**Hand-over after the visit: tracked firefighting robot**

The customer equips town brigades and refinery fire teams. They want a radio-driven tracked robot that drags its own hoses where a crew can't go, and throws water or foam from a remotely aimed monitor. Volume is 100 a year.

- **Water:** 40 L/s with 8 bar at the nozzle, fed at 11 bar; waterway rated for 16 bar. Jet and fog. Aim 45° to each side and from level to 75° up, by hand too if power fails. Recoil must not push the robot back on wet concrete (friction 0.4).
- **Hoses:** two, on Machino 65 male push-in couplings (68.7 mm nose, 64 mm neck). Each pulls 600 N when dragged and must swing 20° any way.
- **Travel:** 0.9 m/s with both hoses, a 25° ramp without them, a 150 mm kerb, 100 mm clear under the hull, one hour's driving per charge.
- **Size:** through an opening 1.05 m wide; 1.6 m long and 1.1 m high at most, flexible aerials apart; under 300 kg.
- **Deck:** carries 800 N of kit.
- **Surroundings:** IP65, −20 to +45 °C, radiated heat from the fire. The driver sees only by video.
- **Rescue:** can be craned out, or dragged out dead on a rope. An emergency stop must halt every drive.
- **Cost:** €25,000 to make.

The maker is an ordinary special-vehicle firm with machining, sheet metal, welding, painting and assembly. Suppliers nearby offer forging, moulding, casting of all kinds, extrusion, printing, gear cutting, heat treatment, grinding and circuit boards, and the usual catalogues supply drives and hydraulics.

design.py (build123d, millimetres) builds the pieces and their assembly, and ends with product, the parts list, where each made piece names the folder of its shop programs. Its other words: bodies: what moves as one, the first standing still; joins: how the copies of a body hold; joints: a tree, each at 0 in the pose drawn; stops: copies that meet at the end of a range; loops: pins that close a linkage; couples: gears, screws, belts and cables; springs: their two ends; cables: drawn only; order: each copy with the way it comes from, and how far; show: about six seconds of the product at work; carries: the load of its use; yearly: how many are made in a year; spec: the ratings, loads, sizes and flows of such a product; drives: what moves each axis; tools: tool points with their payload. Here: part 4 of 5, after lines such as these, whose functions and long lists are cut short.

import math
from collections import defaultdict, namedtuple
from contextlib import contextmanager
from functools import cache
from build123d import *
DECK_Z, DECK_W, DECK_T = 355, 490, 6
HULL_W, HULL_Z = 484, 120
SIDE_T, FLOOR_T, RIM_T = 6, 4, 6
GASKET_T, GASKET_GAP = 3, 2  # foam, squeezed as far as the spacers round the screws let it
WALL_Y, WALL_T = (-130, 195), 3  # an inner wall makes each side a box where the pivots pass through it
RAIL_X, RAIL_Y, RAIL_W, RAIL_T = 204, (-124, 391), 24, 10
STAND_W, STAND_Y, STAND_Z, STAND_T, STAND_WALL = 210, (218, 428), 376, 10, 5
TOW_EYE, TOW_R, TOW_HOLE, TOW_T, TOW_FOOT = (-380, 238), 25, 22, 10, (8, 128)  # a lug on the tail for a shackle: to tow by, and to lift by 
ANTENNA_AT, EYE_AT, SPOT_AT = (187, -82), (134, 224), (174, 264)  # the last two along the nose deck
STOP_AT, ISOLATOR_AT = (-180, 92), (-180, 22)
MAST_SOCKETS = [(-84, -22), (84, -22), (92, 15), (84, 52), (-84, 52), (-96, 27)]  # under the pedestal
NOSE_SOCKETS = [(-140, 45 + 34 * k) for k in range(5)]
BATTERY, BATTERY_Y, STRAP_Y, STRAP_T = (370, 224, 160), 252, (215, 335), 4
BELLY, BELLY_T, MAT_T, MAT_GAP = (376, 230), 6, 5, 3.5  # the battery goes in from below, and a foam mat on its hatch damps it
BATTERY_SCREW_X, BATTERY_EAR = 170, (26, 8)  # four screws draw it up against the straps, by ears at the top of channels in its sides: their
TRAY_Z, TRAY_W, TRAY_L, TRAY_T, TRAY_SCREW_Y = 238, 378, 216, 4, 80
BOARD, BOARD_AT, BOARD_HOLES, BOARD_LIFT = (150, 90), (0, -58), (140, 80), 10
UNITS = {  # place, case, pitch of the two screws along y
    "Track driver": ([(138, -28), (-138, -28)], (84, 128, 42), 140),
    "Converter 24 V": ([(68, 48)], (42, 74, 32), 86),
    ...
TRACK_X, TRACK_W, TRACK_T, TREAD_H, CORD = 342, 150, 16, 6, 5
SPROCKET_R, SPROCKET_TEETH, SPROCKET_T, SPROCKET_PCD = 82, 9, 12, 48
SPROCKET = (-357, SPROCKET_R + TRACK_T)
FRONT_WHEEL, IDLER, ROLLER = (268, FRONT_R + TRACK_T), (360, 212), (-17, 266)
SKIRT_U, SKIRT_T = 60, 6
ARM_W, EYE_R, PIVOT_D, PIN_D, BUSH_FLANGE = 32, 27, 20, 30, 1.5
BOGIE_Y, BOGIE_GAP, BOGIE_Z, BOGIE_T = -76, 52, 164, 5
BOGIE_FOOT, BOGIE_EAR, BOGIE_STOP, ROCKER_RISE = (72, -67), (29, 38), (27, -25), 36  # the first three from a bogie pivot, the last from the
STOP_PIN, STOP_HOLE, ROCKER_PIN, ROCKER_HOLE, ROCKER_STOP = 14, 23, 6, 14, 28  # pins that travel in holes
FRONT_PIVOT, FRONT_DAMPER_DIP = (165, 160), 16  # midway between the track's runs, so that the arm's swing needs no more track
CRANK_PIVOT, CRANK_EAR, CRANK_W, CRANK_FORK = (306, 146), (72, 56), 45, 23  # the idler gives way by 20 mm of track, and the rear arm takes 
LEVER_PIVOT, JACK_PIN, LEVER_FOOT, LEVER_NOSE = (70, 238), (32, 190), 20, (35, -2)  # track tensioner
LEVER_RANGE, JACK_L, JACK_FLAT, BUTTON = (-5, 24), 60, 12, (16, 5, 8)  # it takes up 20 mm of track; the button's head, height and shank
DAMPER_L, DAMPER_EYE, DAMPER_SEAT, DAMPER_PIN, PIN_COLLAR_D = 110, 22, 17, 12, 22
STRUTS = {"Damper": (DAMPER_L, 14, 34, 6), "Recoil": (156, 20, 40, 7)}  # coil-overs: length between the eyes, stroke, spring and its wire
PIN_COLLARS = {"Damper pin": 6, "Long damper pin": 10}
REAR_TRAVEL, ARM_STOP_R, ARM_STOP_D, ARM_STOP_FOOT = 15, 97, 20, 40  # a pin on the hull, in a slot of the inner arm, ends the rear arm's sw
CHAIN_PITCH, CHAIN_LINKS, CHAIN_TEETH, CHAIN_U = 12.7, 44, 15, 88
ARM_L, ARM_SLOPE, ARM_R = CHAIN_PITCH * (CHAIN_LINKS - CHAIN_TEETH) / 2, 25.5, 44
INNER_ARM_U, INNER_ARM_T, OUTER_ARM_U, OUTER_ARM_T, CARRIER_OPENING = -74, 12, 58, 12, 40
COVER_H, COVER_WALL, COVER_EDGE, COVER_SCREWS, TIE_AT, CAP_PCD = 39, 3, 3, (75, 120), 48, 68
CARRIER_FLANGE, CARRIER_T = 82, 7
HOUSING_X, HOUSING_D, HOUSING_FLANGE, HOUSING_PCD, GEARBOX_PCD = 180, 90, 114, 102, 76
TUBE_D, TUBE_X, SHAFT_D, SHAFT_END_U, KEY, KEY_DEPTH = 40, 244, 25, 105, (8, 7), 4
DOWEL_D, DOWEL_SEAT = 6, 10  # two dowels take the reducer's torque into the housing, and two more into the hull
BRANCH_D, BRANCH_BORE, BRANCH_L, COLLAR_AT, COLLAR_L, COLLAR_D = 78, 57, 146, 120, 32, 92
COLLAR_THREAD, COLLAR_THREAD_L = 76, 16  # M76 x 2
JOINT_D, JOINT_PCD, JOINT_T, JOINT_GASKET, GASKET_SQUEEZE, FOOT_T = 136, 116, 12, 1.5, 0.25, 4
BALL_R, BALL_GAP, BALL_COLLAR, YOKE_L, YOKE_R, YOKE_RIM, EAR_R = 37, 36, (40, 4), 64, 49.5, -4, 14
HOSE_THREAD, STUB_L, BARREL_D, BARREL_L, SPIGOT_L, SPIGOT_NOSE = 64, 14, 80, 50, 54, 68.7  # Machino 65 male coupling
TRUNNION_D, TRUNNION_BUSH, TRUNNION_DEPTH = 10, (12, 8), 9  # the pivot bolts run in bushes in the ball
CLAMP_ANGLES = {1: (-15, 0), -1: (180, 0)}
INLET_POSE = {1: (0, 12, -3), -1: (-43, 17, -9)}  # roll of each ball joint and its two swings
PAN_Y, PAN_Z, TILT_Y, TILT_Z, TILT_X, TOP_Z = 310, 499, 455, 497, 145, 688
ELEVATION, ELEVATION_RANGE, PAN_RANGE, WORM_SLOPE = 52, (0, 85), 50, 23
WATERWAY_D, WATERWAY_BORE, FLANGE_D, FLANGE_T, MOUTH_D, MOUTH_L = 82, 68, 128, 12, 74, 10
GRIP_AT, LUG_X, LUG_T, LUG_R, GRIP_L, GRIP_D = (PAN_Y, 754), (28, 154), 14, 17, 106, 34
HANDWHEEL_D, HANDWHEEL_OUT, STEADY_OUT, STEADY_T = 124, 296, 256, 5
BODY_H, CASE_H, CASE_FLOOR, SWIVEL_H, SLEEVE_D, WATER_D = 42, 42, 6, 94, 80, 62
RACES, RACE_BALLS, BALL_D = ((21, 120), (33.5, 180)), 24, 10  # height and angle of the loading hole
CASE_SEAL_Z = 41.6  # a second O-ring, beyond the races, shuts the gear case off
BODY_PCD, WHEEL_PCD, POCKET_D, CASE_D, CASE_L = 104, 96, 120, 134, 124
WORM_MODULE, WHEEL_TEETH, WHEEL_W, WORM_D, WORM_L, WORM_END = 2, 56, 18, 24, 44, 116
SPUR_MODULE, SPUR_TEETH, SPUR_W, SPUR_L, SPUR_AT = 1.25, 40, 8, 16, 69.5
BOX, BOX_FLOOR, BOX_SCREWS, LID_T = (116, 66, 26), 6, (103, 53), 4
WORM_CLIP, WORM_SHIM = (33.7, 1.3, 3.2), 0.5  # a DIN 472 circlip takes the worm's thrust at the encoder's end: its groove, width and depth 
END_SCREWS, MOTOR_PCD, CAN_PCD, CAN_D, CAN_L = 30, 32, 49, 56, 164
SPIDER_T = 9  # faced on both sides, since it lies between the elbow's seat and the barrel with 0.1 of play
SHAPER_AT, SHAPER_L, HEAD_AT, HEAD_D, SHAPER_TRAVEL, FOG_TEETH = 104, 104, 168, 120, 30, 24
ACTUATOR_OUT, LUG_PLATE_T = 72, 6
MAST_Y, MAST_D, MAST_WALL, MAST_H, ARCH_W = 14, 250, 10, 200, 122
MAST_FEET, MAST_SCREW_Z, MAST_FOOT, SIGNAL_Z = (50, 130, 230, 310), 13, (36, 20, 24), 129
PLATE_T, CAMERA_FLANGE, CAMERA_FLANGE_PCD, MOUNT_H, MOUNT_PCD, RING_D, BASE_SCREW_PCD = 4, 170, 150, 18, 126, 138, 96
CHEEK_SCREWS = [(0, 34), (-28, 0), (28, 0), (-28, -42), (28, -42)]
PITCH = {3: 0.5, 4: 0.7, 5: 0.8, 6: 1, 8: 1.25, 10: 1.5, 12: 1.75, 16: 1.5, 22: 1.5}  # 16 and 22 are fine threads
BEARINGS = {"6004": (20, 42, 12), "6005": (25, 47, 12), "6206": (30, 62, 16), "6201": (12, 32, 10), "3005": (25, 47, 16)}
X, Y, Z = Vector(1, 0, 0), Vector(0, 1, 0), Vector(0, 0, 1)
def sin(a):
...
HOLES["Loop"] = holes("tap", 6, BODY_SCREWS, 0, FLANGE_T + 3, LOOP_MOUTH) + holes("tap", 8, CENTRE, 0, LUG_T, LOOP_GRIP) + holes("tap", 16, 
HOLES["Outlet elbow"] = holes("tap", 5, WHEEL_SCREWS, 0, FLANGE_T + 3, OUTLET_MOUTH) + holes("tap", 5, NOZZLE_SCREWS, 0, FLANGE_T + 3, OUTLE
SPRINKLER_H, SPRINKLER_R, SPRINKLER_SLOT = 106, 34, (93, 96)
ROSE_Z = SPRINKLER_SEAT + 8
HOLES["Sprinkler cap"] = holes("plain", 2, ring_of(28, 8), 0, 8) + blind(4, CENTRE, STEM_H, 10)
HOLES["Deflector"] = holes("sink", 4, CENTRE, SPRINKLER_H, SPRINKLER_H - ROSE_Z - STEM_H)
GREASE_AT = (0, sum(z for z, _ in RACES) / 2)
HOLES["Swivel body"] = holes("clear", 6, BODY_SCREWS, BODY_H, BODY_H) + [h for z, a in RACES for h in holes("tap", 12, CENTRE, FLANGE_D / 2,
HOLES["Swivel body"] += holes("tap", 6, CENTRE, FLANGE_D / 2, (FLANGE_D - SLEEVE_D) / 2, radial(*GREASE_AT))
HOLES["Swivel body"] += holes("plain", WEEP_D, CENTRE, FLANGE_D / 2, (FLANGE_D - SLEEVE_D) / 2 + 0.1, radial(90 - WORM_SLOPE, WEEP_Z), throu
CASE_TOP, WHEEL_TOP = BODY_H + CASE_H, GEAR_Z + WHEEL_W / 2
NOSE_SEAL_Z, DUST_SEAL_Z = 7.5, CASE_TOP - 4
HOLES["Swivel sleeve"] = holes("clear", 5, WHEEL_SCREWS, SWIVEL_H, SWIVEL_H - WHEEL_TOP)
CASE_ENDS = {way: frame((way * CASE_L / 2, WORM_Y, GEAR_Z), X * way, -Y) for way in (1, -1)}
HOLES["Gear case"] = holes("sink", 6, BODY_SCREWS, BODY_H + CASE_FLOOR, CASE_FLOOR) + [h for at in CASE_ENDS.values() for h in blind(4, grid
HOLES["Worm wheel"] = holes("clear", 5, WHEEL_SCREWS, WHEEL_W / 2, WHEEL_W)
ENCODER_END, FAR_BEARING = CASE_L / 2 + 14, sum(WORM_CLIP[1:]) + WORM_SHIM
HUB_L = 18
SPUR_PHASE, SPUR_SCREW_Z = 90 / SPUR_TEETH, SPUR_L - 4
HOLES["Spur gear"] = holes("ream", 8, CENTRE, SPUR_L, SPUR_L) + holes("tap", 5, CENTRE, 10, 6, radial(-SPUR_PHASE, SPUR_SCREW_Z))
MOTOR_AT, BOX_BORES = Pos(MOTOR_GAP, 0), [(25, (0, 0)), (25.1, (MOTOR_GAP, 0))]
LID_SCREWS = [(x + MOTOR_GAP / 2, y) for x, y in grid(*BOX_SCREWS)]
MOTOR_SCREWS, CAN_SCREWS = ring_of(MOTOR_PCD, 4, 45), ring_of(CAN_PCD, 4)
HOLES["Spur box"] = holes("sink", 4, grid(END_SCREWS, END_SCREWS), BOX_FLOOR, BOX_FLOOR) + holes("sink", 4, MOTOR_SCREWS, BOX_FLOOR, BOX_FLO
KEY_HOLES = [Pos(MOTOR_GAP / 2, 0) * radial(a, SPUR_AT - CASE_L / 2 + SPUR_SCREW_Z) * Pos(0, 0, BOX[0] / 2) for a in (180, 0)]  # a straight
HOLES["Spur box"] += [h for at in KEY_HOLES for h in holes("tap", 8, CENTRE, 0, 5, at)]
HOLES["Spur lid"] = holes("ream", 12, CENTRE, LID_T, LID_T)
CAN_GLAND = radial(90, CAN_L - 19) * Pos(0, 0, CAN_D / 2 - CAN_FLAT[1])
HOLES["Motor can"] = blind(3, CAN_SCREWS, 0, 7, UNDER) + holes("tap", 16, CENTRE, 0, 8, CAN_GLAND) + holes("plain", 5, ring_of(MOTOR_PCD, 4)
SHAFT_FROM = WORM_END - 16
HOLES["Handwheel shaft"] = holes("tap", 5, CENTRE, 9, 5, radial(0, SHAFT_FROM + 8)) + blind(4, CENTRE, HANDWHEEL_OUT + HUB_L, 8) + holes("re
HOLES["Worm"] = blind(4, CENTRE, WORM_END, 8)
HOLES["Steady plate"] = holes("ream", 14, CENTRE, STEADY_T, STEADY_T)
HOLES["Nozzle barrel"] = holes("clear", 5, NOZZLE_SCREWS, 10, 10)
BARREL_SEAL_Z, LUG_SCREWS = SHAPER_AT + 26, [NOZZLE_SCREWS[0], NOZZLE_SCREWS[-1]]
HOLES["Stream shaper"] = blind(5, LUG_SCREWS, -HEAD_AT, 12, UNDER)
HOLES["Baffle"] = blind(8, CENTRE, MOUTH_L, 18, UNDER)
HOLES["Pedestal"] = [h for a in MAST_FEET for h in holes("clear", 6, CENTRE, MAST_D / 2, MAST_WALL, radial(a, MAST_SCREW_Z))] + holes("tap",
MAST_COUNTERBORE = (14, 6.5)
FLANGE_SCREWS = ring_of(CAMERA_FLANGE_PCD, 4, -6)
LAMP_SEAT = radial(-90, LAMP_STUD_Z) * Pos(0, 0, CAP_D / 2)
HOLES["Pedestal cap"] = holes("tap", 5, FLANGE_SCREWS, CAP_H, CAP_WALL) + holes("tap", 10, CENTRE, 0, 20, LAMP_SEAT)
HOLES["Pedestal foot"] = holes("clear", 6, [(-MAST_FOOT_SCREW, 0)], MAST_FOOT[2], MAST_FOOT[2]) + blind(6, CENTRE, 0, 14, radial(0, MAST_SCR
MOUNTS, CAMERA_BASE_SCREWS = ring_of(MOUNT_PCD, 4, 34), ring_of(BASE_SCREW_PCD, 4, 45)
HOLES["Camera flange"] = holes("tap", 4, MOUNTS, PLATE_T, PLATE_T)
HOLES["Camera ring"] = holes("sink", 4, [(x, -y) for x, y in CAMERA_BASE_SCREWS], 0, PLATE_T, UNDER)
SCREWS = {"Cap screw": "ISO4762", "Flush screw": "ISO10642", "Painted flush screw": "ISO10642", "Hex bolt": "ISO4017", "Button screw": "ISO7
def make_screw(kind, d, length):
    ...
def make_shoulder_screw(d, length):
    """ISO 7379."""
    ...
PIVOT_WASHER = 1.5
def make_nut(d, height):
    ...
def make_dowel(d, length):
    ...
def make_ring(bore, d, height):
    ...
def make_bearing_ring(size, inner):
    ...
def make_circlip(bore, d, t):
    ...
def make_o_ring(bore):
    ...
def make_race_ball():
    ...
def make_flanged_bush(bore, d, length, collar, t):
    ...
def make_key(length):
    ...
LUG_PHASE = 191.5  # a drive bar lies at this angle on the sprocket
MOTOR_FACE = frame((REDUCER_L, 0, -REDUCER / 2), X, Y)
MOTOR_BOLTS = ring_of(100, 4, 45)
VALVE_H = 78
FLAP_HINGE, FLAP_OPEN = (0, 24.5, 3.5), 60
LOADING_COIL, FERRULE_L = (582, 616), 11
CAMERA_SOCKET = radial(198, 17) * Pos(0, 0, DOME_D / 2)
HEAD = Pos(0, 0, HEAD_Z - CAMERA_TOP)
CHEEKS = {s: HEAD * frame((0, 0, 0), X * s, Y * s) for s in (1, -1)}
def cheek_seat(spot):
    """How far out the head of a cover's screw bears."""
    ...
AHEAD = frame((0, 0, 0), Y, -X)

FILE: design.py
@cache
def make_camera_socket():
    with BuildPart() as socket:
        turn([(0, -10), (8, -10, 1), (8, 0), (10, 0), (10, 6), (9, 6), (9, 34, 1), (0, 34)])
    return socket.part


@cache
def make_camera_plug():
    with BuildPart() as plug:
        turn([(0, 34), (10, 34, 1), (10, 54), (6, 70), (0, 70)])
    return plug.part


# Assembly, in its order. Screws that pass through the hull or into the waterway, and the faces of the drive housings and gear boxes, go in with sealant; all other screws in metal with thread-locker.
RED, BLACK, BLACK_PAINT, PALE = "#dc2226 paint", "black anodised", "black paint", "#d6d8d0 paint"
STEEL, BAR, ALU, CAST = "mild steel S235", "steel C45", "aluminium 6061-T6", "aluminium A356"
COPIES, PIECES, BODIES = defaultdict(list), {}, defaultdict(list, hull=[])
ORDER, JOINS, JOINTS, LOOPS, COUPLES, SPRINGS, STOPS, DRIVES = [[]], [], [], [], [], [], [], []
STANDARD = {}  # the function and sizes that give each standard part


def vec(v):
    return [round(c, 4) for c in (v.position if isinstance(v, Location) else Vector(v))]


def up(place):
    return Plane(place).z_dir


def copy_of(piece, place, body):
    COPIES[piece].append(place)
    BODIES[body].append(f"{piece}-{len(COPIES[piece])}")
    return BODIES[body][-1]


def put(names, way, travel=60, **how):
    ORDER[-1].append({"put": names, **(how if "path" in how or "in_place" in how else {"from": vec(way), "travel": travel, **how})})


def fit(piece, place=Location(), body="hull", way=None, travel=60, **how):
    """Puts one copy in; it comes down its own z axis unless a way is given."""
    name = copy_of(piece, place, body)
    put([name], way or up(place), travel, **how)
    return name


def fit_unit(parts, way, travel=60, **how):
    """Puts in the parts (piece, place, body) of one bought unit."""
    names = [copy_of(*part) for part in parts]
    put(names, way, travel, **how)
    return names


@contextmanager
def group(name, way, travel=200, **how):
    ORDER.append([])
    yield
    steps = ORDER.pop()
    ORDER[-1].append({"group": name, "steps": steps})
    put([f"@{name}"], way, travel, **how)


def join(a, b, kind):
    JOINS.append([a, b, kind])


def hinge(name, on, place, limits=None, **more):
    JOINTS.append({"name": name, "type": "hinge", "on": on, "moves": name, "at": vec(place), "axis": vec(up(place)), **({"range": limits} if limits else {}), **more})
    return name


def slide(name, on, place, limits, **more):
    return hinge(name, on, place, limits, type="slide", **more)


def standard(name, bought, maker, *sizes, finish="stainless steel", **more):
    STANDARD[name], PIECES[name] = (maker, *sizes), {"bought": bought, "finish": finish, **more}
    return name


def screws(kind, d, length, at, spots=CENTRE, z=0, body="hull", then=None):
    """then: the moves that follow the one along the screws' axis, on the way out."""
    name = standard(f"{kind} M{d}x{length}", f"{SCREWS[kind]} M{d}x{length}", make_screw, kind, d, length, finish=RED if "Painted" in kind else "stainless steel")
    return fit_unit([(name, at * Pos(*p, z), body) for p in spots], up(at), length + 2, **({"path": [vec(up(at) * (length + 2)), *map(vec, then)]} if then else {}))


def thread(male, d, start, end, pitch=None):
    return {"male": male, "d": d, "pitch": pitch or PITCH[d], "from": vec(start), "to": vec(end)}


def stud(d, length, z=0):
    return [thread(True, d, (0, 0, z), (0, 0, z - length))]


def tapped(d, spots, z0, z1, at=Location()):
    return [thread(False, d, at * Pos(*p, z0), at * Pos(*p, z1)) for p in spots]


def shoulder_screw(d, length, place, body):
    name = standard(f"Shoulder screw {d}x{length}", f"shoulder screw ISO 7379, {d} x {length}, M{d - 2}", make_shoulder_screw, d, length, material="alloy steel", grams=round(0.007 * d * d * (length + 25)), threads=stud(d - 2, 1.5 * d - 2, -length))
    return fit(name, place, body, travel=length + 20)


def lock_nut(d, place, body):
    return fit(standard(f"Lock nut M{d}", f"ISO7040 M{d}", make_nut, d, d + 1), place, body, travel=20)


def bearing(size, place, inner, outer, way=None, travel=40, **how):
    rings = [standard(f"Bearing {size} {part} ring", f"BEARING {size}", make_bearing_ring, size, part == "inner", finish="steel") for part in ("inner", "outer")]
    return fit_unit([(rings[0], place, inner), (rings[1], place, outer)], way or up(place), travel, **how)


def circlip(kind, size, bore, d, t, place, body):
    name = standard(f"Circlip {size}", f"{kind} circlip {size} x {t}", make_circlip, bore, d, t, material="spring steel", finish="blackened steel", grams=round(0.0054 * (d * d - bore * bore) * t, 1), flexible=True)
    return fit(name, place, body, in_place="opened")


def o_ring(bore, place, body):
    return fit(standard(f"O-ring {bore}", f"ORING {bore}x3", make_o_ring, bore, finish="black rubber", material="rubber NBR"), place, body)


def bush(sizes, place, body, host):
    bore, d, length, collar, _ = sizes
    name = fit(standard(f"Plain bush {bore}", f"flanged plain bush {bore} x {d} x {length}, flange {collar}, plastic", make_flanged_bush, *sizes, material="acetal (POM)", finish="dark grey plastic", grams=round(bore * length / 100)), place, body, travel=25)
    join(name, host, "press")
    return name


def key(z, length, shaft, body):
    name = standard(f"Key 8x7x{length}", f"parallel key DIN 6885 A 8 x 7 x {length}", make_key, length, material=BAR, finish="steel", grams=round(0.42 * length))
    return fit(name, shaft * radial(0, z) * Pos(0, 0, SHAFT_D / 2 - KEY_DEPTH), body, travel=10)


def side(s, at, u=0, angle=0):
    """A frame in the running gear of side s that looks outward; angle turns its x axis up from the front."""
    return frame((s * (TRACK_X + u), *at), X * s, (0, cos(angle), sin(angle)))


def lying(s, at, u=0, t=0):
    """A frame for a plate t thick whose inner face is at u: x forward, y up."""
    return frame((s * (TRACK_X + u + t / 2) - t / 2, *at), X, Y)


def build_hull():
    floor = fit("Hull floor")
    sides = [fit("Hull side", lying(s, (0, 0), HULL_U - SIDE_T, SIDE_T), way=X * s) for s in (1, -1)]
    rails = [fit("Floor rail", Pos(s * RAIL_X, 0, FLOOR_Z + RAIL_T / 2) * Rot(0, 90 - 90 * s, 0) * Pos(0, 0, -RAIL_T / 2), way=Z, travel=250) for s in (1, -1)]
    rails += [fit("Cross rail", Pos(0, y, FLOOR_Z) * Rot(0, 0, a), travel=250) for y, a in zip(CROSS_RAIL_Y, (0, 180))]
    rails.append(fit("Fuse pad", FUSE_PAD, travel=250))
    walls = [fit("Inner wall", lying(s, (0, 0), WALL_U, WALL_T), way=Z, travel=250) for s in (1, -1)]
    rim = fit("Hull rim")
    for part in sides + walls + rails:
        join(part, floor, "weld")  # MIG fillet welds
    for part in sides + walls + [floor]:
        join(part, rim, "weld")
    for s, plate, wall in zip((1, -1), sides, walls):
        join(fit("Damper stud", side(s, REAR_ANCHOR)), plate, "weld")
        join(fit("Arm stop", side(s, ARM_STOP)), plate, "weld")
        roots = [fit("Pivot boss", side(s, at)) for at in PIVOTS] + [fit("Jack pin", side(s, JACK_PIN, 0, -90))]  # a jig with the skirt's holes keeps them parallel
        JOINS.extend([root, part, "weld"] for root in roots for part in (plate, wall))
    join(fit("Tail lug", SIDE_VIEW * Pos(0, 0, -TOW_T / 2), way=-Y), floor, "weld")
    fit("Charging socket", SOCKET)


def build_drive(s, name):
    axis, body = side(s, DRIVE, -TRACK_X), f"{name} drive"
    shaft_at, gearbox = side(s, DRIVE, -TRACK_X, 180 + ARM_SLOPE) * Rot(0, 0, 90), axis * Pos(0, 0, HOUSING_X)
    hinge(body, "hull", frame(gearbox.position, -X))
    with group(f"{name} drive housing", X * s, 140):
        housing = fit("Drive housing", axis)
        tube = fit("Axle tube", side(s, DRIVE))
        join(tube, housing, "weld")  # pressed in up to its collar first
        join(fit("Tube bush", side(s, DRIVE, CASE_U - 16)), tube, "press")
        for spots, start, length, way in ((GEARBOX_DOWELS, HOUSING_X - DOWEL_SEAT, 2 * DOWEL_SEAT, -s), (HOUSING_DOWELS, FLANGE_X - SIDE_T, SIDE_T + 10, s)):
            dowel = standard(f"Dowel {DOWEL_D}x{length}", f"ISO2338 {DOWEL_D}x{length}", make_dowel, DOWEL_D, length)
            for at in spots:
                join(fit(dowel, axis * Pos(*at, start), way=X * way, travel=25), housing, "press")
        join(fit("Shaft seal", axis * Pos(0, 0, SEAL_X), way=-X * s), housing, "press")
        with group(f"{name} drive shaft", -X * s, 280):
            shaft = fit("Drive shaft", shaft_at, body)
            join(bearing("6206", axis * Pos(0, 0, DRIVE_BEARINGS_X[0]), body, "hull", -X * s, 60)[0], shaft, "press")
            fit("Bearing spacer", axis, way=X * s, travel=240)
            join(bearing("6206", axis * Pos(0, 0, DRIVE_BEARINGS_X[1]), body, "hull", X * s, 240)[0], shaft, "press")
            key(*GEARBOX_KEY, shaft_at, body)
    screws("Cap screw", 6, 16, axis, HOUSING_SCREWS, FLANGE_X + 10)
    motor_at, rotor = gearbox * MOTOR_FACE, f"{name} rotor"
    _, output, pinion = fit_unit([("Reducer case", gearbox, "hull"), ("Reducer output", shaft_at * Pos(0, 0, HOUSING_X), body), ("Reducer input", motor_at, rotor)], None, path=[[-56 * s, 0, 0], [0, 0, 70], [0, -70, 0], [0, 0, 180]])
    screws("Cap screw", 6, 90, axis, GEARBOX_SCREWS, FLANGE_X + 10)
    stator, armature, _ = fit_unit([("Track motor", motor_at, "hull"), ("Track rotor", motor_at, rotor), ("Track brake", motor_at, "hull")], None, path=[[0, 32, 0], [0, 0, 240]])
    screws("Cap screw", 6, 16, motor_at, MOTOR_BOLTS, 8, then=[Y * 178, Z * 260])
    hinge(rotor, "hull", motor_at)
    COUPLES.append({"follows": rotor, "drive": body, "ratio": 25, "between": [pinion, output], "unit": True})
    DRIVES.append({"joint": body, "by": [stator, armature], "rated": 75, "peak": 190, "speed": 800, "brake": True})
    return shaft_at


def wheel_half(wheel, place, body):
    u, length = (ROAD_SEAT_U, 25) if wheel == "Road wheel" else (WHEEL_SEAT_U, 45)
    half = fit(wheel, place, body, travel=70 if up(place).X * place.position.X > 0 else 30)
    screws("Hex bolt", 10, length, place, z=u, body=body)
    return half


def build_wheel(s, name, at, wheel, carrier, seat):
    """A live axle in two bearings of the arm seat, with the inner wheel of its pair. The outer wheel follows the track."""
    middle, shoulder = side(s, at), Pos(0, 0, BEARING_GAP / 2)
    for face in (Location(), UNDER):
        circlip("internal", 42, 36, WHEEL_CLIP[0], 1.75, middle * face * shoulder * UNDER, carrier)
    join(bearing("6004", middle * UNDER * shoulder, name, carrier)[1], seat, "press")
    fit("Wheel spacer", middle * shoulder.inverse(), name)
    join(bearing("6004", middle * shoulder, name, carrier)[1], seat, "press")
    fit("Wheel axle", middle, name)
    hinge(name, carrier, frame(middle.position, -X))
    WHEELS[s].append((name, wheel_half(wheel, middle * UNDER, name), wheel, middle))


def build_damper(s, name, start, end, u, on, to, way, kind="Damper"):
    """A coil-over from a pin of the body on to a pin of the body to."""
    place, (length, stroke, *_) = frame((s * (TRACK_X + u), *start), (0, *less(end, start)), X), STRUTS[kind]
    sag = round(length - math.dist(start, end), 2)
    slid, coil = place * Pos(0, 0, -sag), "Rear damper spring" if sag else f"{kind} spring"
    case, piston, spring = fit_unit([(f"{kind} body", place, name), (f"{kind} rod", slid, f"{name} rod"), (coil, place * Pos(0, 0, DAMPER_SEAT), name)], way)
    hinge(name, on, frame(place.position, X), [-30, 30])  # the eye turns freely, and the arm sets how far
    slide(f"{name} rod", name, place, [sag - stroke, sag])
    LOOPS.append({"between": [f"{name} rod", to], "at": vec(slid * Pos(0, 0, length)), "axis": [1, 0, 0]})
    SPRINGS.append({"copy": spring, "from": [name, vec(place * Pos(0, 0, DAMPER_SEAT))], "to": [f"{name} rod", vec(slid * Pos(0, 0, length - DAMPER_SEAT))]})
    return [piston, case]


def damper_pin(place, body, pin="Damper pin"):
    """Gives the face of its collar, and its body."""
    fit(pin, place, body, travel=PIN_THREAD + 2)
    return place * Pos(0, 0, PIN_COLLARS[pin]), body


def pin_clip(place, body):
    return circlip("external", 12, 11.45, 16, 1, place * Pos(0, 0, 0.05), body)


def hang_damper(s, name, anchor, eye, kind="Damper"):
    """A coil-over on two pins, each behind a circlip. Gives the parts that meet when it is shut."""
    start, end = ((place * Pos(0, 0, DAMPER_EYE / 2)).position for place, _ in (anchor, eye))
    shut = build_damper(s, name, (start.Y, start.Z), (end.Y, end.Z), s * start.X - TRACK_X, anchor[1], eye[1], up(anchor[0]), kind)
    for place, body in (anchor, eye):
        pin_clip(place * Pos(0, 0, PIN_CLIP), body)
    return shut

def sprung(s, name, pivot, eye, anchor, way, on="hull", kind="Damper"):
    """An arm's hinge, up to the angle at which its coil-over is shut."""
    length, stroke, *_ = STRUTS[kind]
    travel = next(k / 20 for k in range(900) if math.dist(swung(eye, pivot, way * (k / 20 + 0.05)), anchor) < length - stroke)
    hinge(name, on, frame((s * TRACK_X, *pivot), X * way), [0, travel])
    return travel


WHEELS = {1: [], -1: []}


def bushes(sizes, middle, body, host):
    for place in (middle, middle * UNDER):
        bush(sizes, place * Pos(0, 0, ARM_W / 2), body, host)


def build_bogies(s, name):
    """Two cranks joined at the top by a damper, each with a rocker of two wheels. Gives each crank's outer plate."""
    ears = [(y + way * BOGIE_EAR[0], z + BOGIE_EAR[1]) for way, (y, z) in zip((-1, 1), BOGIE_PIVOTS)]
    cranks, wide, outer_plates, inner_plates = [f"{name} rear bogie", f"{name} front bogie"], STACK + BOGIE_T, {}, {}
    with group(f"{name} bogies", X * s):
        for way, pivot, crank in zip((-1, 1), BOGIE_PIVOTS, cranks):
            middle, foot = frame((s * TRACK_X, *pivot), X * way, Y * way), (pivot[0] + way * BOGIE_FOOT[0], pivot[1] + BOGIE_FOOT[1])
            rocker = f"{crank} rocker"
            hinge(crank, "hull", middle, [0, round(2 * BOGIE_PLAY, 2)])
            hinge(rocker, crank, lying(s, foot), [-round(ROCKER_PLAY, 2), round(ROCKER_PLAY, 2)])
            with group(crank, Y * way):
                hub = fit("Bogie hub", middle, crank)
                plates = [fit("Bogie plate", middle * Pos(0, 0, z), crank, X * push) for z, push in ((STACK, way), (-wide, -way))]
                bushes(PIVOT_BUSH, middle, crank, hub)
                with group(rocker, -Z):
                    beam = fit("Rocker", lying(s, foot), rocker)
                    bushes(ROCKER_BUSH, lying(s, foot), rocker, beam)
                    for k, (y, z) in enumerate(ROCKER_SEATS):
                        build_wheel(s, f"{name} road wheel {k + 2 + way}", (foot[0] + y, foot[1] + z), "Road wheel", rocker, beam)
                shoulder_screw(12, 45, side(s, foot, -wide) * UNDER, crank)
                lock_nut(10, side(s, foot, wide), crank)
                pin = fit(standard("Rocker pin", f"ISO2338 {ROCKER_PIN}x45", make_dowel, ROCKER_PIN, 2 * wide), side(s, (foot[0], foot[1] - ROCKER_STOP), -wide), crank)
            for plate in plates:
                join(plate, hub, "weld")
                join(pin, plate, "press")
            STOPS.extend({"joint": rocker, "at": way * round(ROCKER_PLAY, 2), "between": [beam, pin]} for way in (-1, 1))
            outer_plates[crank], inner_plates[crank] = plates[way != s], plates[way == s]
        build_damper(s, f"{name} bogie damper", *ears, 0, *cranks, Z)
        for crank, ear in zip(cranks, ears):
            fit_unit([("Damper spacer", side(s, ear, u), crank) for u in (-STACK + 0.2, STACK - 6.2)], Z)
            pin = fit("Clevis pin", side(s, ear, -wide) * UNDER, crank)
            join(pin, inner_plates[crank], "press")
            join(pin_clip(side(s, ear, wide + 0.2), crank), pin, "press")  # it grips the floor of its groove
    return outer_plates


def build_front(s, name):
    """The front arm, the idler's crank with its recoil spring, and the tensioner."""
    arm, crank, knuckle = f"{name} front arm", f"{name} idler crank", lying(s, CRANK_PIVOT)
    travel = sprung(s, arm, FRONT_PIVOT, FRONT_EAR, FRONT_ANCHOR, 1)
    recoil = sprung(s, crank, CRANK_PIVOT, RECOIL_EYE, RECOIL_ANCHOR, 1, arm, "Recoil")
    long_pins = lambda face, *ends: [damper_pin(side(s, at) * face * Pos(0, 0, ARM_W / 2), body, "Long damper pin") for at, body in ends]
    with group(arm, X * s, 100):
        beam = fit("Front arm", lying(s, FRONT_PIVOT), arm)
        for middle in (lying(s, FRONT_PIVOT), knuckle):
            bushes(PIVOT_BUSH, middle, arm, beam)
        yoke = fit("Idler crank", knuckle * Rot(0, 0, CRANK_SLOPE), crank, Vector(0, *polar(1, CRANK_SLOPE)))
        join(fit("Crank pin", side(s, CRANK_PIVOT, -CRANK_W / 2), crank), yoke, "press")
        build_wheel(s, f"{name} front wheel", FRONT_WHEEL, "Front wheel", arm, beam)
        build_wheel(s, f"{name} idler", IDLER, "Idler wheel", crank, yoke)
        STOPS.append({"joint": crank, "at": recoil, "between": hang_damper(s, f"{name} recoil strut", *long_pins(Location(), (RECOIL_ANCHOR, arm), (RECOIL_EYE, crank)), "Recoil")})
        with group(f"{name} tensioner", -Y):  # the lever turns on its pin as the jack bolt is set, and is listed with the hull
            lever = fit("Roller lever", lying(s, LEVER_PIVOT))
            bushes(PIVOT_BUSH, lying(s, LEVER_PIVOT), "hull", lever)
            join(fit("Rest button", lying(s, LEVER_PIVOT) * LEVER_BUTTON), lever, "press")
            build_wheel(s, f"{name} upper roller", ROLLER, "Upper roller", "hull", lever)
        STOPS.append({"joint": arm, "at": travel, "between": hang_damper(s, f"{name} front damper", *long_pins(UNDER, (FRONT_ANCHOR, "hull"), (FRONT_EAR, arm)))})


def build_carrier(piece, size, place, z, way, arm, axle):
    """One of the sprocket axle's bearings in its eccentric carrier."""
    with group(f"{arm} {piece.lower()}", up(place), 30):
        carrier = fit(piece, place, arm)
        join(bearing(size, place * Pos(*OFF_CENTRE, z), axle, arm, up(place) * way)[1], carrier, "press")
    screws("Painted flush screw", 5, 16, place, CAP_SCREWS, CARRIER_T, arm)


def build_running_gear(s, name):
    shaft_at, arm, axle = build_drive(s, name), f"{name} rear arm", f"{name} sprocket"
    for at in PIVOTS:
        join(fit("Pivot pin", side(s, at)), f"Pivot boss-{len(COPIES['Pivot pin'])}", "press")
    jack = side(s, JACK_PIN, 0, -90) * JACK_FACE
    with group(f"{name} jack", -Z):
        screws("Hex bolt", 10, JACK_L, jack, z=jack.position.Z + JACK_L + BUTTON[1] + LEVER_FOOT - LEVER_PIVOT[1])
        fit(standard("Thin nut M10", "ISO4035 M10", make_nut, 10, 5), jack, way=Z)
    case, inner_face = side(s, DRIVE, 0, 180 + ARM_SLOPE), INNER_ARM_U + INNER_ARM_T
    axle_at = case * Pos(ARM_L, 0) * Rot(0, 0, 90 + 36 * s)
    hinge(arm, "hull", frame((s * TRACK_X, *DRIVE), -X), [0, REAR_TRAVEL])
    hinge(axle, arm, frame(axle_at.position, -X))
    with group(f"{name} inner arm", X * s):
        plate = fit("Inner arm", lying(s, DRIVE, INNER_ARM_U, INNER_ARM_T), arm)
        join(fit("Arm bush", side(s, DRIVE, INNER_ARM_U), arm, -X * s), plate, "press")
        build_carrier("Hub cap", "6005", case * Pos(SEAT_L, 0, INNER_ARM_U) * UNDER, -INNER_ARM_T, -1, arm, axle)
        fit("Arm tie", case * Pos(*TIE_SPOTS[s]), arm)
        screws("Hex bolt", 10, 30, case * Pos(*TIE_SPOTS[s], INNER_ARM_U) * UNDER, body=arm)
        screws("Button screw", 6, 10, case * Pos(0, 0, INNER_ARM_U) * UNDER, COVER_SPOTS, body=arm)
        eye = damper_pin(side(s, REAR_EYE, inner_face), arm)
        fit(standard("Thin nut M12", "ISO4035 M12", make_nut, 12, 6), side(s, REAR_EYE, INNER_ARM_U) * UNDER, arm)
    circlip("external", 40, 37.5, 47, 1.75, side(s, DRIVE, ARM_CLIP_U), "hull")
    STOPS.extend({"joint": arm, "at": at, "between": [plate, f"Arm stop-{len(COPIES['Inner arm'])}"]} for at in (0, REAR_TRAVEL))
    hang_damper(s, f"{name} rear damper", damper_pin(side(s, REAR_ANCHOR, inner_face), "hull"), eye)
    with group(axle, X * s):
        fit("Sprocket axle", axle_at, axle)
        wheel = fit("Track sprocket", side(s, SPROCKET, -SPROCKET_T / 2, LUG_PHASE + 20), axle, travel=120)
        screws("Cap screw", 8, 20, axle_at, SPROCKET_SCREWS, SPROCKET_T / 2, axle)
    cranks = build_bogies(s, name)
    build_front(s, name)
    fit_unit([("Pivot spacer", side(s, at), "hull") for at in PIVOTS], X * s)
    track = fit("Track", lying(s, (0, 0)), way=X * s, travel=200)  # slid on with the jack bolt slack, before the outer wheels; it circulates, and is listed with the hull
    for body, _, piece, place in WHEELS[s]:
        wheel_half(piece, place, body)
    with group(f"{name} outer arm", X * s, 60):
        plate = fit("Outer arm" if s > 0 else "Left outer arm", case * Pos(0, 0, OUTER_ARM_U), arm)
        join(fit("Arm bush", side(s, DRIVE, OUTER_ARM_U), arm, -X * s), plate, "press")
        build_carrier("Bearing carrier", "3005", case * Pos(SEAT_L, 0, OUTER_ARM_U) * UNDER, CARRIER_T - BEARINGS["3005"][2], 1, arm, axle)
    screws("Flush screw", 10, 30, case, [TIE_SPOTS[s]], CASE_U, arm)
    skirt = frame((s * (TRACK_X + SKIRT_U), 0, 0), X * s, Y * s)
    with group(f"{name} skirt", X * s, 100):
        guard = fit(f"{name.title()} skirt", skirt)
        for way, (y, z), (crank, crank_plate) in zip((-1, 1), BOGIE_PIVOTS, cranks.items()):
            pin = fit("Bogie stop", side(s, (y + way * BOGIE_STOP[0], z + BOGIE_STOP[1])), way=-X * s)
            join(pin, guard, "weld")
            STOPS.extend({"joint": crank, "at": at, "between": [crank_plate, pin]} for at in (0, round(2 * BOGIE_PLAY, 2)))
    screws("Painted flush screw", 8, 20, skirt, [(s * y, z) for y, z in SKIRT_SUNK], SKIRT_T)
    screws("Hex bolt", 8, 20, side(s, PIVOTS[0], SKIRT_U + SKIRT_T))
    pair = []
    for place, body in ((shaft_at * Pos(0, 0, TRACK_X), f"{name} drive"), (axle_at, axle)):
        for a in KEY_ANGLES:
            key(*CHAIN_KEY, place * Rot(0, 0, a), body)
        pair.append(fit("Chain sprocket", place * Pos(0, 0, CHAIN_U), body, travel=40))
        screws("Set screw", 6, 10, place * radial(90, CHAIN_U), z=SHAFT_D / 2 + 9.98, body=body)
    chain = fit("Chain", case * Pos(0, 0, CHAIN_U), arm, in_place="wound")  # closed by a connecting link; it runs round, and is listed with the arm
    with group(f"{name} chain cover", X * s):  # packed with grease, and put on with sealant
        cover = fit("Chain cover", case * Pos(0, 0, CASE_U), arm)
        for way in (1, -1):
            join(fit("Wear strip", case * frame((SEAT_L / 2, way * (ARM_R - COVER_WALL), CHAIN_U), -Y * way, X), arm, -X * s), cover, "glue")
    screws("Hex bolt", 6, 50, case, COVER_SPOTS, CASE_U + COVER_H, arm)
    COUPLES.append({"follows": axle, "drive": f"{name} drive", "between": pair[::-1], "belt": chain})
    COUPLES.extend({"follows": joint, "drive": axle, "between": [half, wheel], "belt": track} for joint, half, *_ in WHEELS[s])


TRAY, FUSE = Pos(0, 0, TRAY_Z), FUSE_PAD * Pos(*UNITS["Main fuse"][0][0], RIM_T)


def build_electrics():
    for y in STRAP_Y:
        with group(f"battery strap {len(COPIES['Battery strap']) + 1}", Z, 260):
            strap = fit("Battery strap", Pos(0, y, FLOOR_Z + RAIL_T))
            for x, _ in STRAP_NUTS:
                join(fit("Weld nut", Pos(x, y, BATTERY_TOP + STRAP_T)), strap, "weld")
        screws("Cap screw", 6, 12, Pos(0, y, FLOOR_Z + RAIL_T), [(-RAIL_X, 0), (RAIL_X, 0)], STRAP_T)
    dock = Pos(0, STRAP_Y[0], BATTERY_TOP + STRAP_T)
    fit("Battery socket", dock, travel=100)
    screws("Cap screw", 4, 8, dock, DOCK_SCREWS, 4.5)
    fit("Main fuse", FUSE, travel=200)
    screws("Cap screw", 4, 8, FUSE_PAD, unit_screws("Main fuse"), RIM_T + 3)
    with group("electronics tray", Z, 260):
        tray = fit("Tray", Pos(0, 0, FLOOR_Z + RAIL_T))
        for unit in TRAY_UNITS:
            fit_unit([(unit, TRAY * Pos(*at), "hull") for at in UNITS[unit][0]], Z)
            screws("Cap screw", 4, 8, TRAY, unit_screws(unit), 3)
        fit_unit([("Board spacer", TRAY * Pos(*at), "hull") for at in BOARD_SCREWS], Z)
        fit("Controller board", TRAY * Pos(*BOARD_AT, BOARD_LIFT))
        screws("Cap screw", 3, 16, TRAY, BOARD_SCREWS, BOARD_LIFT + 1.6)
    screws("Cap screw", 6, 12, Pos(0, 0, FLOOR_Z + RAIL_T), grid(2 * RAIL_X, 2 * TRAY_SCREW_Y), TRAY_T)


def build_battery():
    """Last of all, from below and on a jack, with the robot on a stand. It stays up when the hatch is off."""
    fit("Battery", Pos(0, BATTERY_Y, BATTERY_Z), way=-Z, travel=200)
    screws("Cap screw", 8, 20, Pos(0, BATTERY_Y, BATTERY_TOP) * UNDER, [(x, -y) for x, y in BATTERY_SCREWS], BATTERY_EAR[1])
    with group("battery hatch", -Z):
        plate = fit("Battery hatch", Pos(0, 0, BELLY_Z))
        join(fit("Battery mat", Pos(0, BATTERY_Y, BELLY_Z + BELLY_T)), plate, "glue")
        fit("Hatch gasket", Pos(0, 0, HULL_Z - (GASKET_GAP + GASKET_T) / 2))
        fit_unit([("Deck spacer", Pos(*at, HULL_Z - GASKET_GAP), "hull") for at in BELLY_SCREWS], Z, 10)
    screws("Flush screw", 6, 20, UNDER, [(x, -y) for x, y in BELLY_SCREWS], -BELLY_Z)


def build_decks():
    """Each deck's leads are plugged into the board before it is screwed down; monitor and mast plug in from outside."""
    for deck, (place, *_) in DECKS.items():
        sockets = {"Middle": MAST_SOCKETS, "Nose": NOSE_SOCKETS}.get(deck, [])
        fit(f"{deck} gasket", place * Pos(0, 0, -DECK_T - (GASKET_GAP + GASKET_T) / 2))
        fit_unit([("Deck spacer", place * Pos(*at, -DECK_T - GASKET_GAP), "hull") for at in deck_screws(deck)], up(place), 10)
        with group(f"{deck} deck", up(place), 80):
            plate = fit(f"{deck} deck", place)
            if deck == "Middle":
                fit("Isolator", place * Pos(*ISOLATOR_AT, -DECK_T), way=-Z)
                fit("Emergency stop", place * Pos(*STOP_AT))
                foot = place * Pos(*ANTENNAS[0])
                ferrules = [("Coil ferrule", foot * Pos(0, 0, z) * way, "hull") for z, way in zip(LOADING_COIL, (UNDER, Location()))]
                fit_unit([(part, foot, "hull") for part in ("Antenna base", "Antenna sleeve", "Tall whip")] + ferrules, Z)
                fit("Short whip", place * Pos(*ANTENNAS[1]))
            if deck == "Nose":
                walls = [fit("Stand side", lying(s, (0, 0), STAND_W / 2 - STAND_WALL - TRACK_X, STAND_WALL), way=Z) for s in (1, -1)]
                walls += [fit(end, Pos(0, y, STAND_UNDER) * UPRIGHT, way=Z) for end, y in (("Stand back", STAND_Y[0] + STAND_WALL), ("Stand front", STAND_Y[1]))]
                top = fit("Stand top", Pos(0, 0, STAND_UNDER))
                JOINS.extend([wall, part, "weld"] for wall in walls for part in (plate, top))
                fit("Spot lamp", NOSE * Pos(*SPOT_AT))
                for at in EYES:
                    fit("Eye bolt", NOSE * Pos(*at))
                    lock_nut(10, NOSE * Pos(*at, -DECK_T) * UNDER, "hull")
            for at in sockets:
                fit("Deck socket", place * Pos(*at, -DECK_T), way=-up(place), travel=20)
        screws("Flush screw", 6, 16, place, deck_screws(deck))
        for at in sockets:
            fit("Deck plug", place * Pos(*at), travel=20)
    fit("Front camera", Pos(*FRONT_CAMERA_AT, STAND_Z))


def build_inlet(s, name):
    at, (roll, first, second) = FORK * BRANCHES[s], INLET_POSE[s]
    flap, ball, outer, ring = (f"{name} inlet {part}" for part in ("flap", "ball", "coupling", "push ring"))
    valve = at * Pos(0, 0, BRANCH_L - VALVE_L) * Rot(0, 0, 0 if Plane(at).y_dir.Z > 0 else 180)
    fit_unit([("Check seat", valve, "hull"), ("Check flap", valve, flap)], up(at), 20)
    hinge(flap, "hull", valve * frame(FLAP_HINGE, X), [0, FLAP_OPEN], holds_by="load")
    with group(f"{name} collar", up(at), 40):  # screwed home on the nipple's end, with thread-locker
        fit("Inlet collar", at)
        o_ring(71, at * Pos(0, 0, COLLAR_SEAL), "hull")
    near = at * Pos(0, 0, COLLAR_AT + COLLAR_L + YOKE_L) * Rot(0, 0, roll)
    middle = near * Rot(first, 0, 0)
    far = middle * Pos(0, 0, BALL_GAP) * Rot(0, second, 0)
    tail, yokes, seals = far * Pos(0, 0, YOKE_L), [], []
    with group(f"{name} ball joint", up(at), 30):
        core = fit("Double ball", middle, ball)
        for hole in TRUNNIONS:
            join(fit("Trunnion bush", middle * hole * Pos(0, 0, -TRUNNION_DEPTH), ball, travel=15), core, "press")
        for place, body in ((near, "hull"), (far * Rot(0, 0, 90) * UNDER, outer)):
            with group(f"{name} {body} yoke", -up(place)):
                yokes.append(fit("Gimbal yoke", place, body))
                seals.append(o_ring(69, place * Pos(0, 0, BALL_SEAL_Z), body))
                join(fit("Neck clamp", place * Pos(0, 0, CLAMP_Z) * Rot(0, 0, CLAMP_ANGLES[s][body != "hull"]), body, in_place="opened"), yokes[-1], "clamp")
                fit("O-ring 56", place * Pos(0, 0, STUB_L + 1.2 - YOKE_L), body, -up(place))
            for a in (0, 180):
                fit("Pivot washer", place * radial(a) * Pos(0, 0, EAR_SEAT), body, travel=5)
                fit("Pivot bolt", place * radial(a) * Pos(0, 0, EAR_SEAT + PIVOT_WASHER), body, travel=24)
    for joint, on, place, posed, seal, yoke in ((ball, "hull", near * radial(0), first, seals[0], yokes[0]), (outer, ball, far * radial(90), second, seals[1], yokes[1])):
        hinge(joint, on, place, [round(way * (BALL_SWING - 0.05) - posed, 2) for way in (-1, 1)], holds_by=[seal, core])
        STOPS.extend({"joint": joint, "at": end, "between": [core, yoke]} for end in JOINTS[-1]["range"])
    barrel, spigot_at = fit("Coupling barrel", tail, outer), tail * Pos(0, 0, BARREL_L)
    o_ring(56, spigot_at * Pos(0, 0, -STUB_L - 1.2), outer)
    free = SPIGOT_L - 15 - PUSH_RING_L
    with group(f"{name} coupling", up(tail)):
        nose = fit("Coupling spigot", spigot_at, outer)
        collar = fit("Push ring", spigot_at * Pos(0, 0, free), ring, -up(tail))
    slide(ring, outer, tail, [-free, 0], holds_by="hand")
    STOPS.extend([{"joint": ring, "at": -free, "between": [collar, barrel]}, {"joint": ring, "at": 0, "between": [collar, nose]}])


def build_pipe():
    for a in MAST_FEET:
        foot = MAST * Rot(0, 0, a) * Pos(MAST_FOOT_R, 0)
        fit("Pedestal foot", foot)
        screws("Cap screw", 6, 30, foot, [(-MAST_FOOT_SCREW, 0)], MAST_FOOT[2])
    fit("Pipe foot", MAST)
    screws("Cap screw", 6, 10, MIDDLE, PIPE_FOOT_SCREWS, FOOT_T)
    joint = FORK * FORK_JOINT
    with group("base elbow", Z, 150):
        fit("Base elbow", Pos(0, PAN_Y))
        for at in (DRAIN, LOW_DRAIN):  # the upper one lets air in
            fit("Drain cock", Pos(0, PAN_Y) * at)
        fit("Pressure transmitter", Pos(0, PAN_Y) * GAUGE)
    screws("Cap screw", 8, 20, Pos(0, PAN_Y), BASE_SCREWS, BASE_SEAT_Z)
    fit_unit([("Pipe gasket", joint * Pos(0, 0, z - GASKET_SQUEEZE / 2), "hull") for z in (0, JOINT_GAP + FOOT_T / 2)], Z, 150)
    with group("Y-piece", Z, 150):
        casting = fit("Y-piece", FORK)
        for at in BRANCHES.values():
            join(fit("Inlet nipple", FORK * at), casting, "weld")  # TIG, through to its pilot, with a copper cap on the thread
        fit("Drain plug", FORK * FORK_DRAIN)
    for at in JOINT_SCREWS:
        screws("Cap screw", 8, 30, joint * UNDER, [at], JOINT_T, then=[Y * -8, (math.copysign(26, at[0]), 0, 14), (math.copysign(10, at[0]), 0, 150)])
    standard("O-ring 56", "ORING 56x3", make_o_ring, 56, finish="black rubber", material="rubber NBR")
    build_inlet(1, "right")
    build_inlet(-1, "left")


def build_swivel_case(at, fixed):
    with group(f"{fixed} swivel body", up(at), 30):
        fit("Swivel body", at, fixed)
        o_ring(69, at * Pos(0, 0, -5), fixed)
    fit("Gear case", at, fixed)
    screws("Flush screw", 6, 60, at, BODY_SCREWS, BODY_H + CASE_FLOOR, fixed)


def build_swivel_sleeve(at, turning):
    with group(f"{turning} sleeve", -up(at), 30):
        fit("Swivel sleeve", at, turning)
        o_ring(69, at * Pos(0, 0, SWIVEL_H + 5), turning)
        fit(standard("O-ring 115", "ORING 115x3", make_o_ring, 115, finish="black rubber", material="rubber NBR"), at * Pos(0, 0, DUST_SEAL_Z), turning, -up(at), 90)
    wheel = fit("Worm wheel", at * Pos(0, 0, GEAR_Z), turning, -up(at), 80)
    screws("Cap screw", 5, 50, at * UNDER, WHEEL_SCREWS, WHEEL_W - WHEEL_TOP, turning)
    for bore, z in ((75, CASE_SEAL_Z), (71, NOSE_SEAL_Z)):
        fit(standard(f"O-ring {bore}", f"ORING {bore}x3", make_o_ring, bore, finish="black rubber", material="rubber NBR"), at * Pos(0, 0, z), turning, -up(at), z + 12)
    return wheel

def build_worm_drive(at, fixed, name, wheel):
    """Balls, worm, spur stage, gearmotor and encoder of one swivel."""
    standard("Race ball", f"BALL {BALL_D}", make_race_ball)  # they roll between the two races, and are listed with the fixed one
    for z, hole in RACES:
        for k in [*range(RACE_BALLS // 2, 0, -1), *range(1 - RACE_BALLS // 2, 1)]:
            a = 360 * k / RACE_BALLS
            fit("Race ball", at * Pos(*polar(SLEEVE_D / 2, hole + a), z), fixed, up(at * radial(hole)), 32, **({"turn": {"at": vec(at), "axis": vec(up(at)), "angle": -a}} if k else {}))
        screws("Set screw", 12, 16, at * radial(hole, z), z=(SLEEVE_D + BALL_D) / 2 + 16.2, body=fixed)
    fit("Grease nipple", at * radial(*GREASE_AT) * Pos(0, 0, FLANGE_D / 2), fixed)
    worm, motor = f"{name} worm", f"{name} motor"
    axis, box, far = at * frame((0, WORM_Y, GEAR_Z), -X, Y), at * CASE_ENDS[-1], at * CASE_ENDS[1]
    shaft_at, sunk = box * MOTOR_AT, Pos(0, 0, -BEARINGS["6201"][2])
    out, aside = up(box), Plane(box).x_dir
    dog_leg = lambda clear: {"path": [vec(out * clear), vec(aside * 150)]} if name == "tilt" else {}  # past the riser
    bearing("6201", box * sunk, worm, fixed, **dog_leg(14))
    with group(f"{name} gearmotor", out, 200, **dog_leg(3)):
        fit("Spur box", box, fixed)
        case, shaft = fit_unit([("Gearmotor case", box * MOTOR_AT, fixed), ("Gearmotor shaft", shaft_at, motor)], -up(box), 30)
        screws("Flush screw", 4, 12, box * MOTOR_AT, MOTOR_SCREWS, BOX_FLOOR, fixed)
        can = box * MOTOR_AT * UNDER * Rot(0, 0, -90 if name == "tilt" else 0)
        fit("Motor can", can, fixed, travel=140)
        screws("Flush screw", 3, 12, box * MOTOR_AT, CAN_SCREWS, BOX_FLOOR, fixed)
        fit("Can gland", can * CAN_GLAND, fixed)
    screws("Flush screw", 4, 12, box, grid(END_SCREWS, END_SCREWS), BOX_FLOOR, fixed)
    screw, gears = fit("Worm", axis, worm, -out, 190, lead=WORM_LEAD, at=vec(axis)), []
    bearing("6201", far * sunk * Pos(0, 0, -FAR_BEARING), worm, fixed)
    fit("Worm shim", far * Pos(0, 0, -FAR_BEARING), fixed, travel=25)
    circlip("internal", 32, 26, WORM_CLIP[0], 1.2, far * Pos(0, 0, WORM_SHIM + 0.05 - FAR_BEARING), fixed)
    fit_unit([("Encoder case", far, fixed), ("Encoder hub", axis * Pos(0, 0, -CASE_L / 2) * UNDER, worm)], up(far), 20)
    screws("Cap screw", 4, 10, far, grid(END_SCREWS, END_SCREWS), 4, fixed)
    for place, body, clear in ((axis * Pos(0, 0, SPUR_AT), worm, 48), (shaft_at * Pos(0, 0, SPUR_AT - CASE_L / 2), motor, 20)):
        gears.append(fit("Spur gear", place * Rot(0, 0, SPUR_PHASE), body, **dog_leg(clear)))
        screws("Set screw", 5, 6, place * radial(0, SPUR_SCREW_Z), z=9, body=body)
    for hole in KEY_HOLES:
        fit("Key plug", box * hole, fixed, travel=8)
    with group(f"{name} spur lid", out, 60, **dog_leg(29)):
        lid = fit("Spur lid", box * Pos(0, 0, BOX[2]), fixed)
        join(fit("Worm seal", box * Pos(0, 0, BOX[2] + LID_T - 3), fixed), lid, "press")
    screws("Button screw", 4, 10, box, LID_SCREWS, BOX[2] + LID_T, fixed)
    hinge(worm, fixed, axis)
    hinge(motor, fixed, shaft_at)
    COUPLES.append({"follows": worm, "drive": name, "ratio": WHEEL_TEETH if name == "pan" else -WHEEL_TEETH, "between": [screw, wheel]})
    COUPLES.append({"follows": motor, "drive": worm, "ratio": -1, "between": gears[::-1]})
    DRIVES.append({"joint": name, "by": [case, shaft], "rated": 60, "peak": 120, "speed": 10, "brake": True})
    return axis


def handwheel(axis, end, body):
    fit("Handwheel", axis * Pos(0, 0, end - HUB_L), body, travel=20)
    fit("Handwheel washer", axis * Pos(0, 0, end), body, travel=5)
    screws("Cap screw", 4, 8, axis, z=end + 1.2, body=body)


def build_nozzle():
    with group("nozzle barrel", JET, 50):
        fit("Nozzle barrel", NOZZLE, "tilt")
        o_ring(69, NOZZLE * Pos(0, 0, -5), "tilt")
        o_ring(71, NOZZLE * Pos(0, 0, BARREL_SEAL_Z), "tilt")
        fit("Baffle", NOZZLE, "tilt", travel=200)
        fit("Spider", NOZZLE * Pos(0, 0, -MOUTH_L - SPIDER_T), "tilt", -JET)
        screws("Cap screw", 8, 25, NOZZLE * UNDER, z=MOUTH_L + SPIDER_T, body="tilt")
    screws("Cap screw", 5, 20, NOZZLE, NOZZLE_SCREWS[1:-1], 10, "tilt")
    actuator, front = NOZZLE * Pos(ACTUATOR_OUT, 0, 10 + LUG_PLATE_T), HEAD_AT - LUG_PLATE_T
    fit("Actuator lug", NOZZLE * Pos(0, 0, 10), "tilt")
    screws("Cap screw", 5, 25, NOZZLE, LUG_SCREWS, 10 + LUG_PLATE_T, "tilt")
    pair = fit_unit([("Actuator case", actuator, "tilt"), ("Actuator rod", actuator, "spray")], JET)
    screws("Cap screw", 6, 16, actuator * UNDER, z=LUG_PLATE_T, body="tilt")
    with group("stream shaper", JET, 110):
        fit("Stream shaper", NOZZLE, "spray")
        fit("Actuator lug", NOZZLE * Pos(0, 0, front), "spray", -JET)
        screws("Cap screw", 5, 16, NOZZLE * UNDER, LUG_SCREWS, -front, "spray")
    screws("Cap screw", 6, 16, NOZZLE, [(ACTUATOR_OUT, 0)], HEAD_AT, "spray")
    slide("spray", "tilt", NOZZLE, [-SHAPER_TRAVEL, 0])
    DRIVES.append({"joint": "spray", "by": pair, "rated": 500, "peak": 700, "speed": 5, "brake": True})


def build_monitor():
    hinge("pan", "hull", PAN_UNIT, [-PAN_RANGE, PAN_RANGE])
    hinge("tilt", "pan", frame(TILT_UNIT.position, X), [end - ELEVATION for end in ELEVATION_RANGE])
    build_swivel_case(PAN_UNIT, "hull")
    with group("loop", Z, 110):
        riser, ring, loop = fit("Riser elbow", RISER, "pan"), fit("Backing ring", RISER * RISER_END, "pan"), fit("Loop", LOOP, "pan", X)
        JOINS.extend([[riser, loop, "weld"], [ring, riser, "weld"]])  # TIG, through to the ring, in a jig that is bolted to both flanges and holds their axes square
        fit("Drain plug", LOOP * LOOP_DRAIN, "pan")
        build_swivel_case(TILT_UNIT, "pan")
        with group("outlet", -X, 110):
            fit("Outlet elbow", OUTLET, "tilt")
            tilt_wheel = build_swivel_sleeve(TILT_UNIT, "tilt")
        tilt_axis = build_worm_drive(TILT_UNIT, "pan", "tilt", tilt_wheel)
        pan_wheel = build_swivel_sleeve(PAN_UNIT, "pan")
    handwheel(build_worm_drive(PAN_UNIT, "hull", "pan", pan_wheel), WORM_END, "pan worm")
    join(fit("Pan plate", PAN_UNIT * CASE_ENDS[-1] * Pos(MOTOR_GAP / 2, BOX[1] / 2, BOX[2] / 2) * radial(90)), f"Spur box-{len(COPIES['Spur box'])}", "glue")
    build_nozzle()
    with group("handwheel shaft", up(tilt_axis), 220):
        fit("Handwheel shaft", tilt_axis, "tilt worm")
        screws("Set screw", 5, 6, tilt_axis * radial(0, SHAFT_FROM + 8), z=9, body="tilt worm")
    with group("steady", up(STEADY), 100):
        bush(STEADY_BUSH, STEADY * Pos(0, 0, STEADY_T), "pan", fit("Steady plate", STEADY, "pan"))
    screws("Button screw", 5, 12, STEADY, STEADY_SCREWS, STEADY_T, "pan")
    handwheel(tilt_axis, HANDWHEEL_OUT + HUB_L, "tilt worm")
    for seat in GRIP_SEATS.values():
        fit("Grip", seat, "pan")
        fit(standard("Washer M8", "ISO7089 M8", make_ring, 8.4, 16, 1.6), seat * Pos(0, 0, 16), "pan", travel=GRIP_L)
        screws("Cap screw", 8, 30, seat, z=17.6, body="pan")
    top = RISER * SPRINKLER_BOSS
    fit_unit([("Sprinkler valve", top, "pan"), ("Valve coil", top, "pan")], Z)
    fit("Sprinkler body", top * Pos(0, 0, VALVE_H), "pan")
    rose = top * Pos(0, 0, VALVE_H + ROSE_Z)
    fit("Sprinkler cap", rose, "pan")
    circlip("internal", 42, 36, 44.5, 1.75, rose, "pan")
    fit("Deflector", top * Pos(0, 0, VALVE_H), "pan")
    screws("Flush screw", 4, 12, top, z=VALVE_H + SPRINKLER_H, body="pan")


def build_camera():
    """A sealed vehicle pan-tilt camera on rubber mounts."""
    base, top, pan, tilt = CAMERA * Pos(0, 0, RING_Z + PLATE_T), CAMERA * Pos(0, 0, CAMERA_TOP), "camera pan", "camera tilt"
    head, socket = top * HEAD, base * CAMERA_SOCKET
    hinge(pan, "hull", top)
    hinge(tilt, pan, head * radial(0), [-15, 90])
    fit("Camera flange", CAMERA)
    screws("Button screw", 5, 12, CAMERA, FLANGE_SCREWS, PLATE_T)
    fit_unit([("Rubber mount", CAMERA * Pos(*at, PLATE_T), "hull") for at in MOUNTS], Z)
    covers = [("Cheek cover", top * at, pan) for at in CHEEKS.values()] + [("Cheek screw", top * at * Pos(*spot, cheek_seat(spot)), pan) for at in CHEEKS.values() for spot in CHEEK_SCREWS]
    with group("camera", Z):
        foot, yoke, shell, *_ = fit_unit([("Camera base", base, "hull"), ("Camera yoke", top, pan), ("Head shell", head, tilt), ("Camera window", head * AHEAD, tilt), *covers], Z)
        fit("Camera ring", CAMERA * Pos(0, 0, RING_Z), way=-Z)
        screws("Flush screw", 4, 12, base * UNDER, CAMERA_BASE_SCREWS, PLATE_T)
        fit_unit([("Camera socket", socket, "hull"), ("Camera plug", socket, "hull")], up(socket))
    screws("Button screw", 4, 8, CAMERA, MOUNTS, RING_Z + PLATE_T)
    DRIVES.append({"joint": pan, "by": [foot, yoke], "rated": 0.4, "peak": 0.6, "speed": 60})
    DRIVES.append({"joint": tilt, "by": [yoke, shell], "rated": 0.3, "peak": 0.45, "speed": 40})


def build_mast():
    with group("pedestal", Z, 220):
        join(fit("Pedestal", MAST), fit("Pedestal cap", MAST * Pos(0, 0, MAST_H)), "weld")  # TIG, from inside
    for a in MAST_FEET:
        screws("Cap screw", 6, 16, MAST * radial(a, MAST_SCREW_Z), z=MAST_D / 2 - MAST_COUNTERBORE[1])
    post = MAST * radial(0, SIGNAL_Z) * Pos(0, 0, MAST_D / 2)
    fit_unit([("Signal post", post, "hull"), ("Signal cap", post, "hull")], X)
    lamp = MAST * Pos(0, 0, MAST_H) * LAMP_SEAT
    fit_unit([("Work lamp", lamp, "hull"), ("Work lamp lens", lamp, "hull")], -Y)
    build_camera()


build_hull()
build_running_gear(1, "right")
build_running_gear(-1, "left")
build_electrics()
build_decks()
build_pipe()
build_monitor()
build_mast()
build_battery()

MADE = {
    (STEEL, RED): ["Hull floor", "Hull rim", "Floor rail", "Cross rail", "Tail deck", "Middle deck", "Nose deck", "Stand top", "Stand side", "Stand back", "Stand front", "Inner arm", "Jack pin", "Fuse pad", "Tail lug"],
    (STEEL, "zinc steel"): ["Battery strap", "Arm tie", "Pivot spacer", "Bearing spacer"],
    ("aluminium 5052-H32", "aluminium"): ["Tray"],
    (STEEL, BLACK_PAINT): ["Bogie plate", "Bogie hub"],
    ("structural steel S355", RED): ["Hull side", "Inner wall", "Damper stud", "Arm stop", "Pivot boss", "Right skirt", "Left skirt", "Bogie stop"],
    ("structural steel S355", BLACK_PAINT): ["Drive housing", "Axle tube"],
    ("wear steel 450 HB", BLACK_PAINT): ["Track sprocket"],
    (BAR, "zinc steel"): ["Drive shaft", "Pivot pin", "Wheel axle", "Handwheel shaft"],
    (BAR, "blackened steel"): ["Spur gear", "Sprocket axle"],
    ("alloy steel 42CrMo4", "zinc steel"): ["Damper pin", "Long damper pin"],
    ("alloy steel 42CrMo4", "blackened steel"): ["Worm"],
    ("stainless steel 420", RED): ["Swivel body", "Swivel sleeve"],
    ("stainless steel 304", "stainless steel"): ["Spider", "Pipe foot"],
    ("phosphor bronze", "bronze"): ["Arm bush"],
    ("case-hardening steel 16MnCr5", "steel"): ["Worm wheel"],
    (ALU, RED): ["Battery hatch", "Hub cap", "Bearing carrier", "Outer arm", "Left outer arm", "Chain cover", "Gear case", "Spur box", "Spur lid", "Pedestal", "Pedestal cap", "Inlet nipple"],
    (ALU, BLACK): ["Rocker", "Front arm", "Idler crank", "Roller lever", "Road wheel", "Upper roller", "Idler wheel", "Front wheel", "Inlet collar", "Gimbal yoke", "Double ball", "Coupling barrel", "Coupling spigot", "Push ring", "Motor can",
                   "Nozzle barrel", "Stream shaper", "Actuator lug", "Sprinkler body", "Sprinkler cap", "Deflector", "Camera flange", "Camera ring"],
    (ALU, "aluminium"): ["Baffle", "Pedestal foot", "Backing ring", "Steady plate"],
    (CAST, RED): ["Y-piece", "Base elbow", "Riser elbow", "Loop", "Outlet elbow"],
    ("PA12", "black plastic"): ["Grip"],
    ("foam", "#c9a25a rubber"): ["Tail gasket", "Middle gasket", "Nose gasket", "Hatch gasket", "Battery mat"],  # closed-cell silicone
    ("rubber NBR", "black rubber"): ["Pipe gasket"],
    ("FR4", "green plastic"): ["Controller board"],
}
HOSE = lambda male, z0, z1: thread(male, HOSE_THREAD, (0, 0, z0), (0, 0, z1), 2)
TURNED_THREADS = {
    "Inlet nipple": [thread(True, COLLAR_THREAD, (0, 0, COLLAR_AT + COLLAR_THREAD_L), (0, 0, COLLAR_AT + 3.5), 2)],
    "Inlet collar": [HOSE(True, COLLAR_AT + COLLAR_L + STUB_L, COLLAR_AT + COLLAR_L + 3.5), thread(False, COLLAR_THREAD, (0, 0, COLLAR_AT + 0.5), (0, 0, COLLAR_RELIEF), 2)],
    "Gimbal yoke": [HOSE(False, -YOKE_L, STUB_L - 1.6 - YOKE_L)],
    "Coupling barrel": [HOSE(True, -STUB_L, -3.5), HOSE(False, BARREL_L, BARREL_L - STUB_L + 1.6)],
    "Coupling spigot": [HOSE(True, -STUB_L, -3.5)],
    **{pin: [thread(True, 12, (0, 0, -PIN_THREAD), (0, 0, -2.8))] for pin in PIN_COLLARS},
    "Sprinkler body": [thread(True, 22, (0, 0, -12), (0, 0, -3))],
}
for (material, finish), names in MADE.items():
    for name in names:
        threads = TURNED_THREADS.get(name, []) + [thread(False, h.d, h.at, h.at + h.along * h.depth) for h in HOLES.get(name, []) if h.kind == "tap"]
        PIECES[name] = {"folder": name.lower().replace(" ", "_").replace("-", "_"), "material": material, "finish": finish, **({"threads": threads} if threads else {})}

BOUGHT = {  # what is ordered: its parts with material, finish, grams and threads
    "rubber track 150 wide, 33 links, 2005 long on its aramid cords, steel-cored guide horns": [("Track", "rubber NR", "#3a3c40 rubber", 7500)],  # estimate: 4.6 L of corded rubber at 1.2 kg/L, and 33 steel cores of 60 g
    "roller chain 08B-2, duplex, 44 pitches": [("Chain", "steel", "grey steel", 750)],
    "duplex sprocket 08B-2, 15 teeth, bore 25 with two keyways, hub 34 long": [("Chain sprocket", BAR, "blackened steel", 420, tapped(6, CENTRE, 22.5, 12.5, radial(90)))],
    "nylon wear strip 32 x 1.5, 160 long, etched for bonding": [("Wear strip", "PA6", "white plastic", 9)],
    "headed pin 12 with a knurled neck and a circlip groove, for a grip of 45": [("Clevis pin", "alloy steel", "zinc steel", 47)],
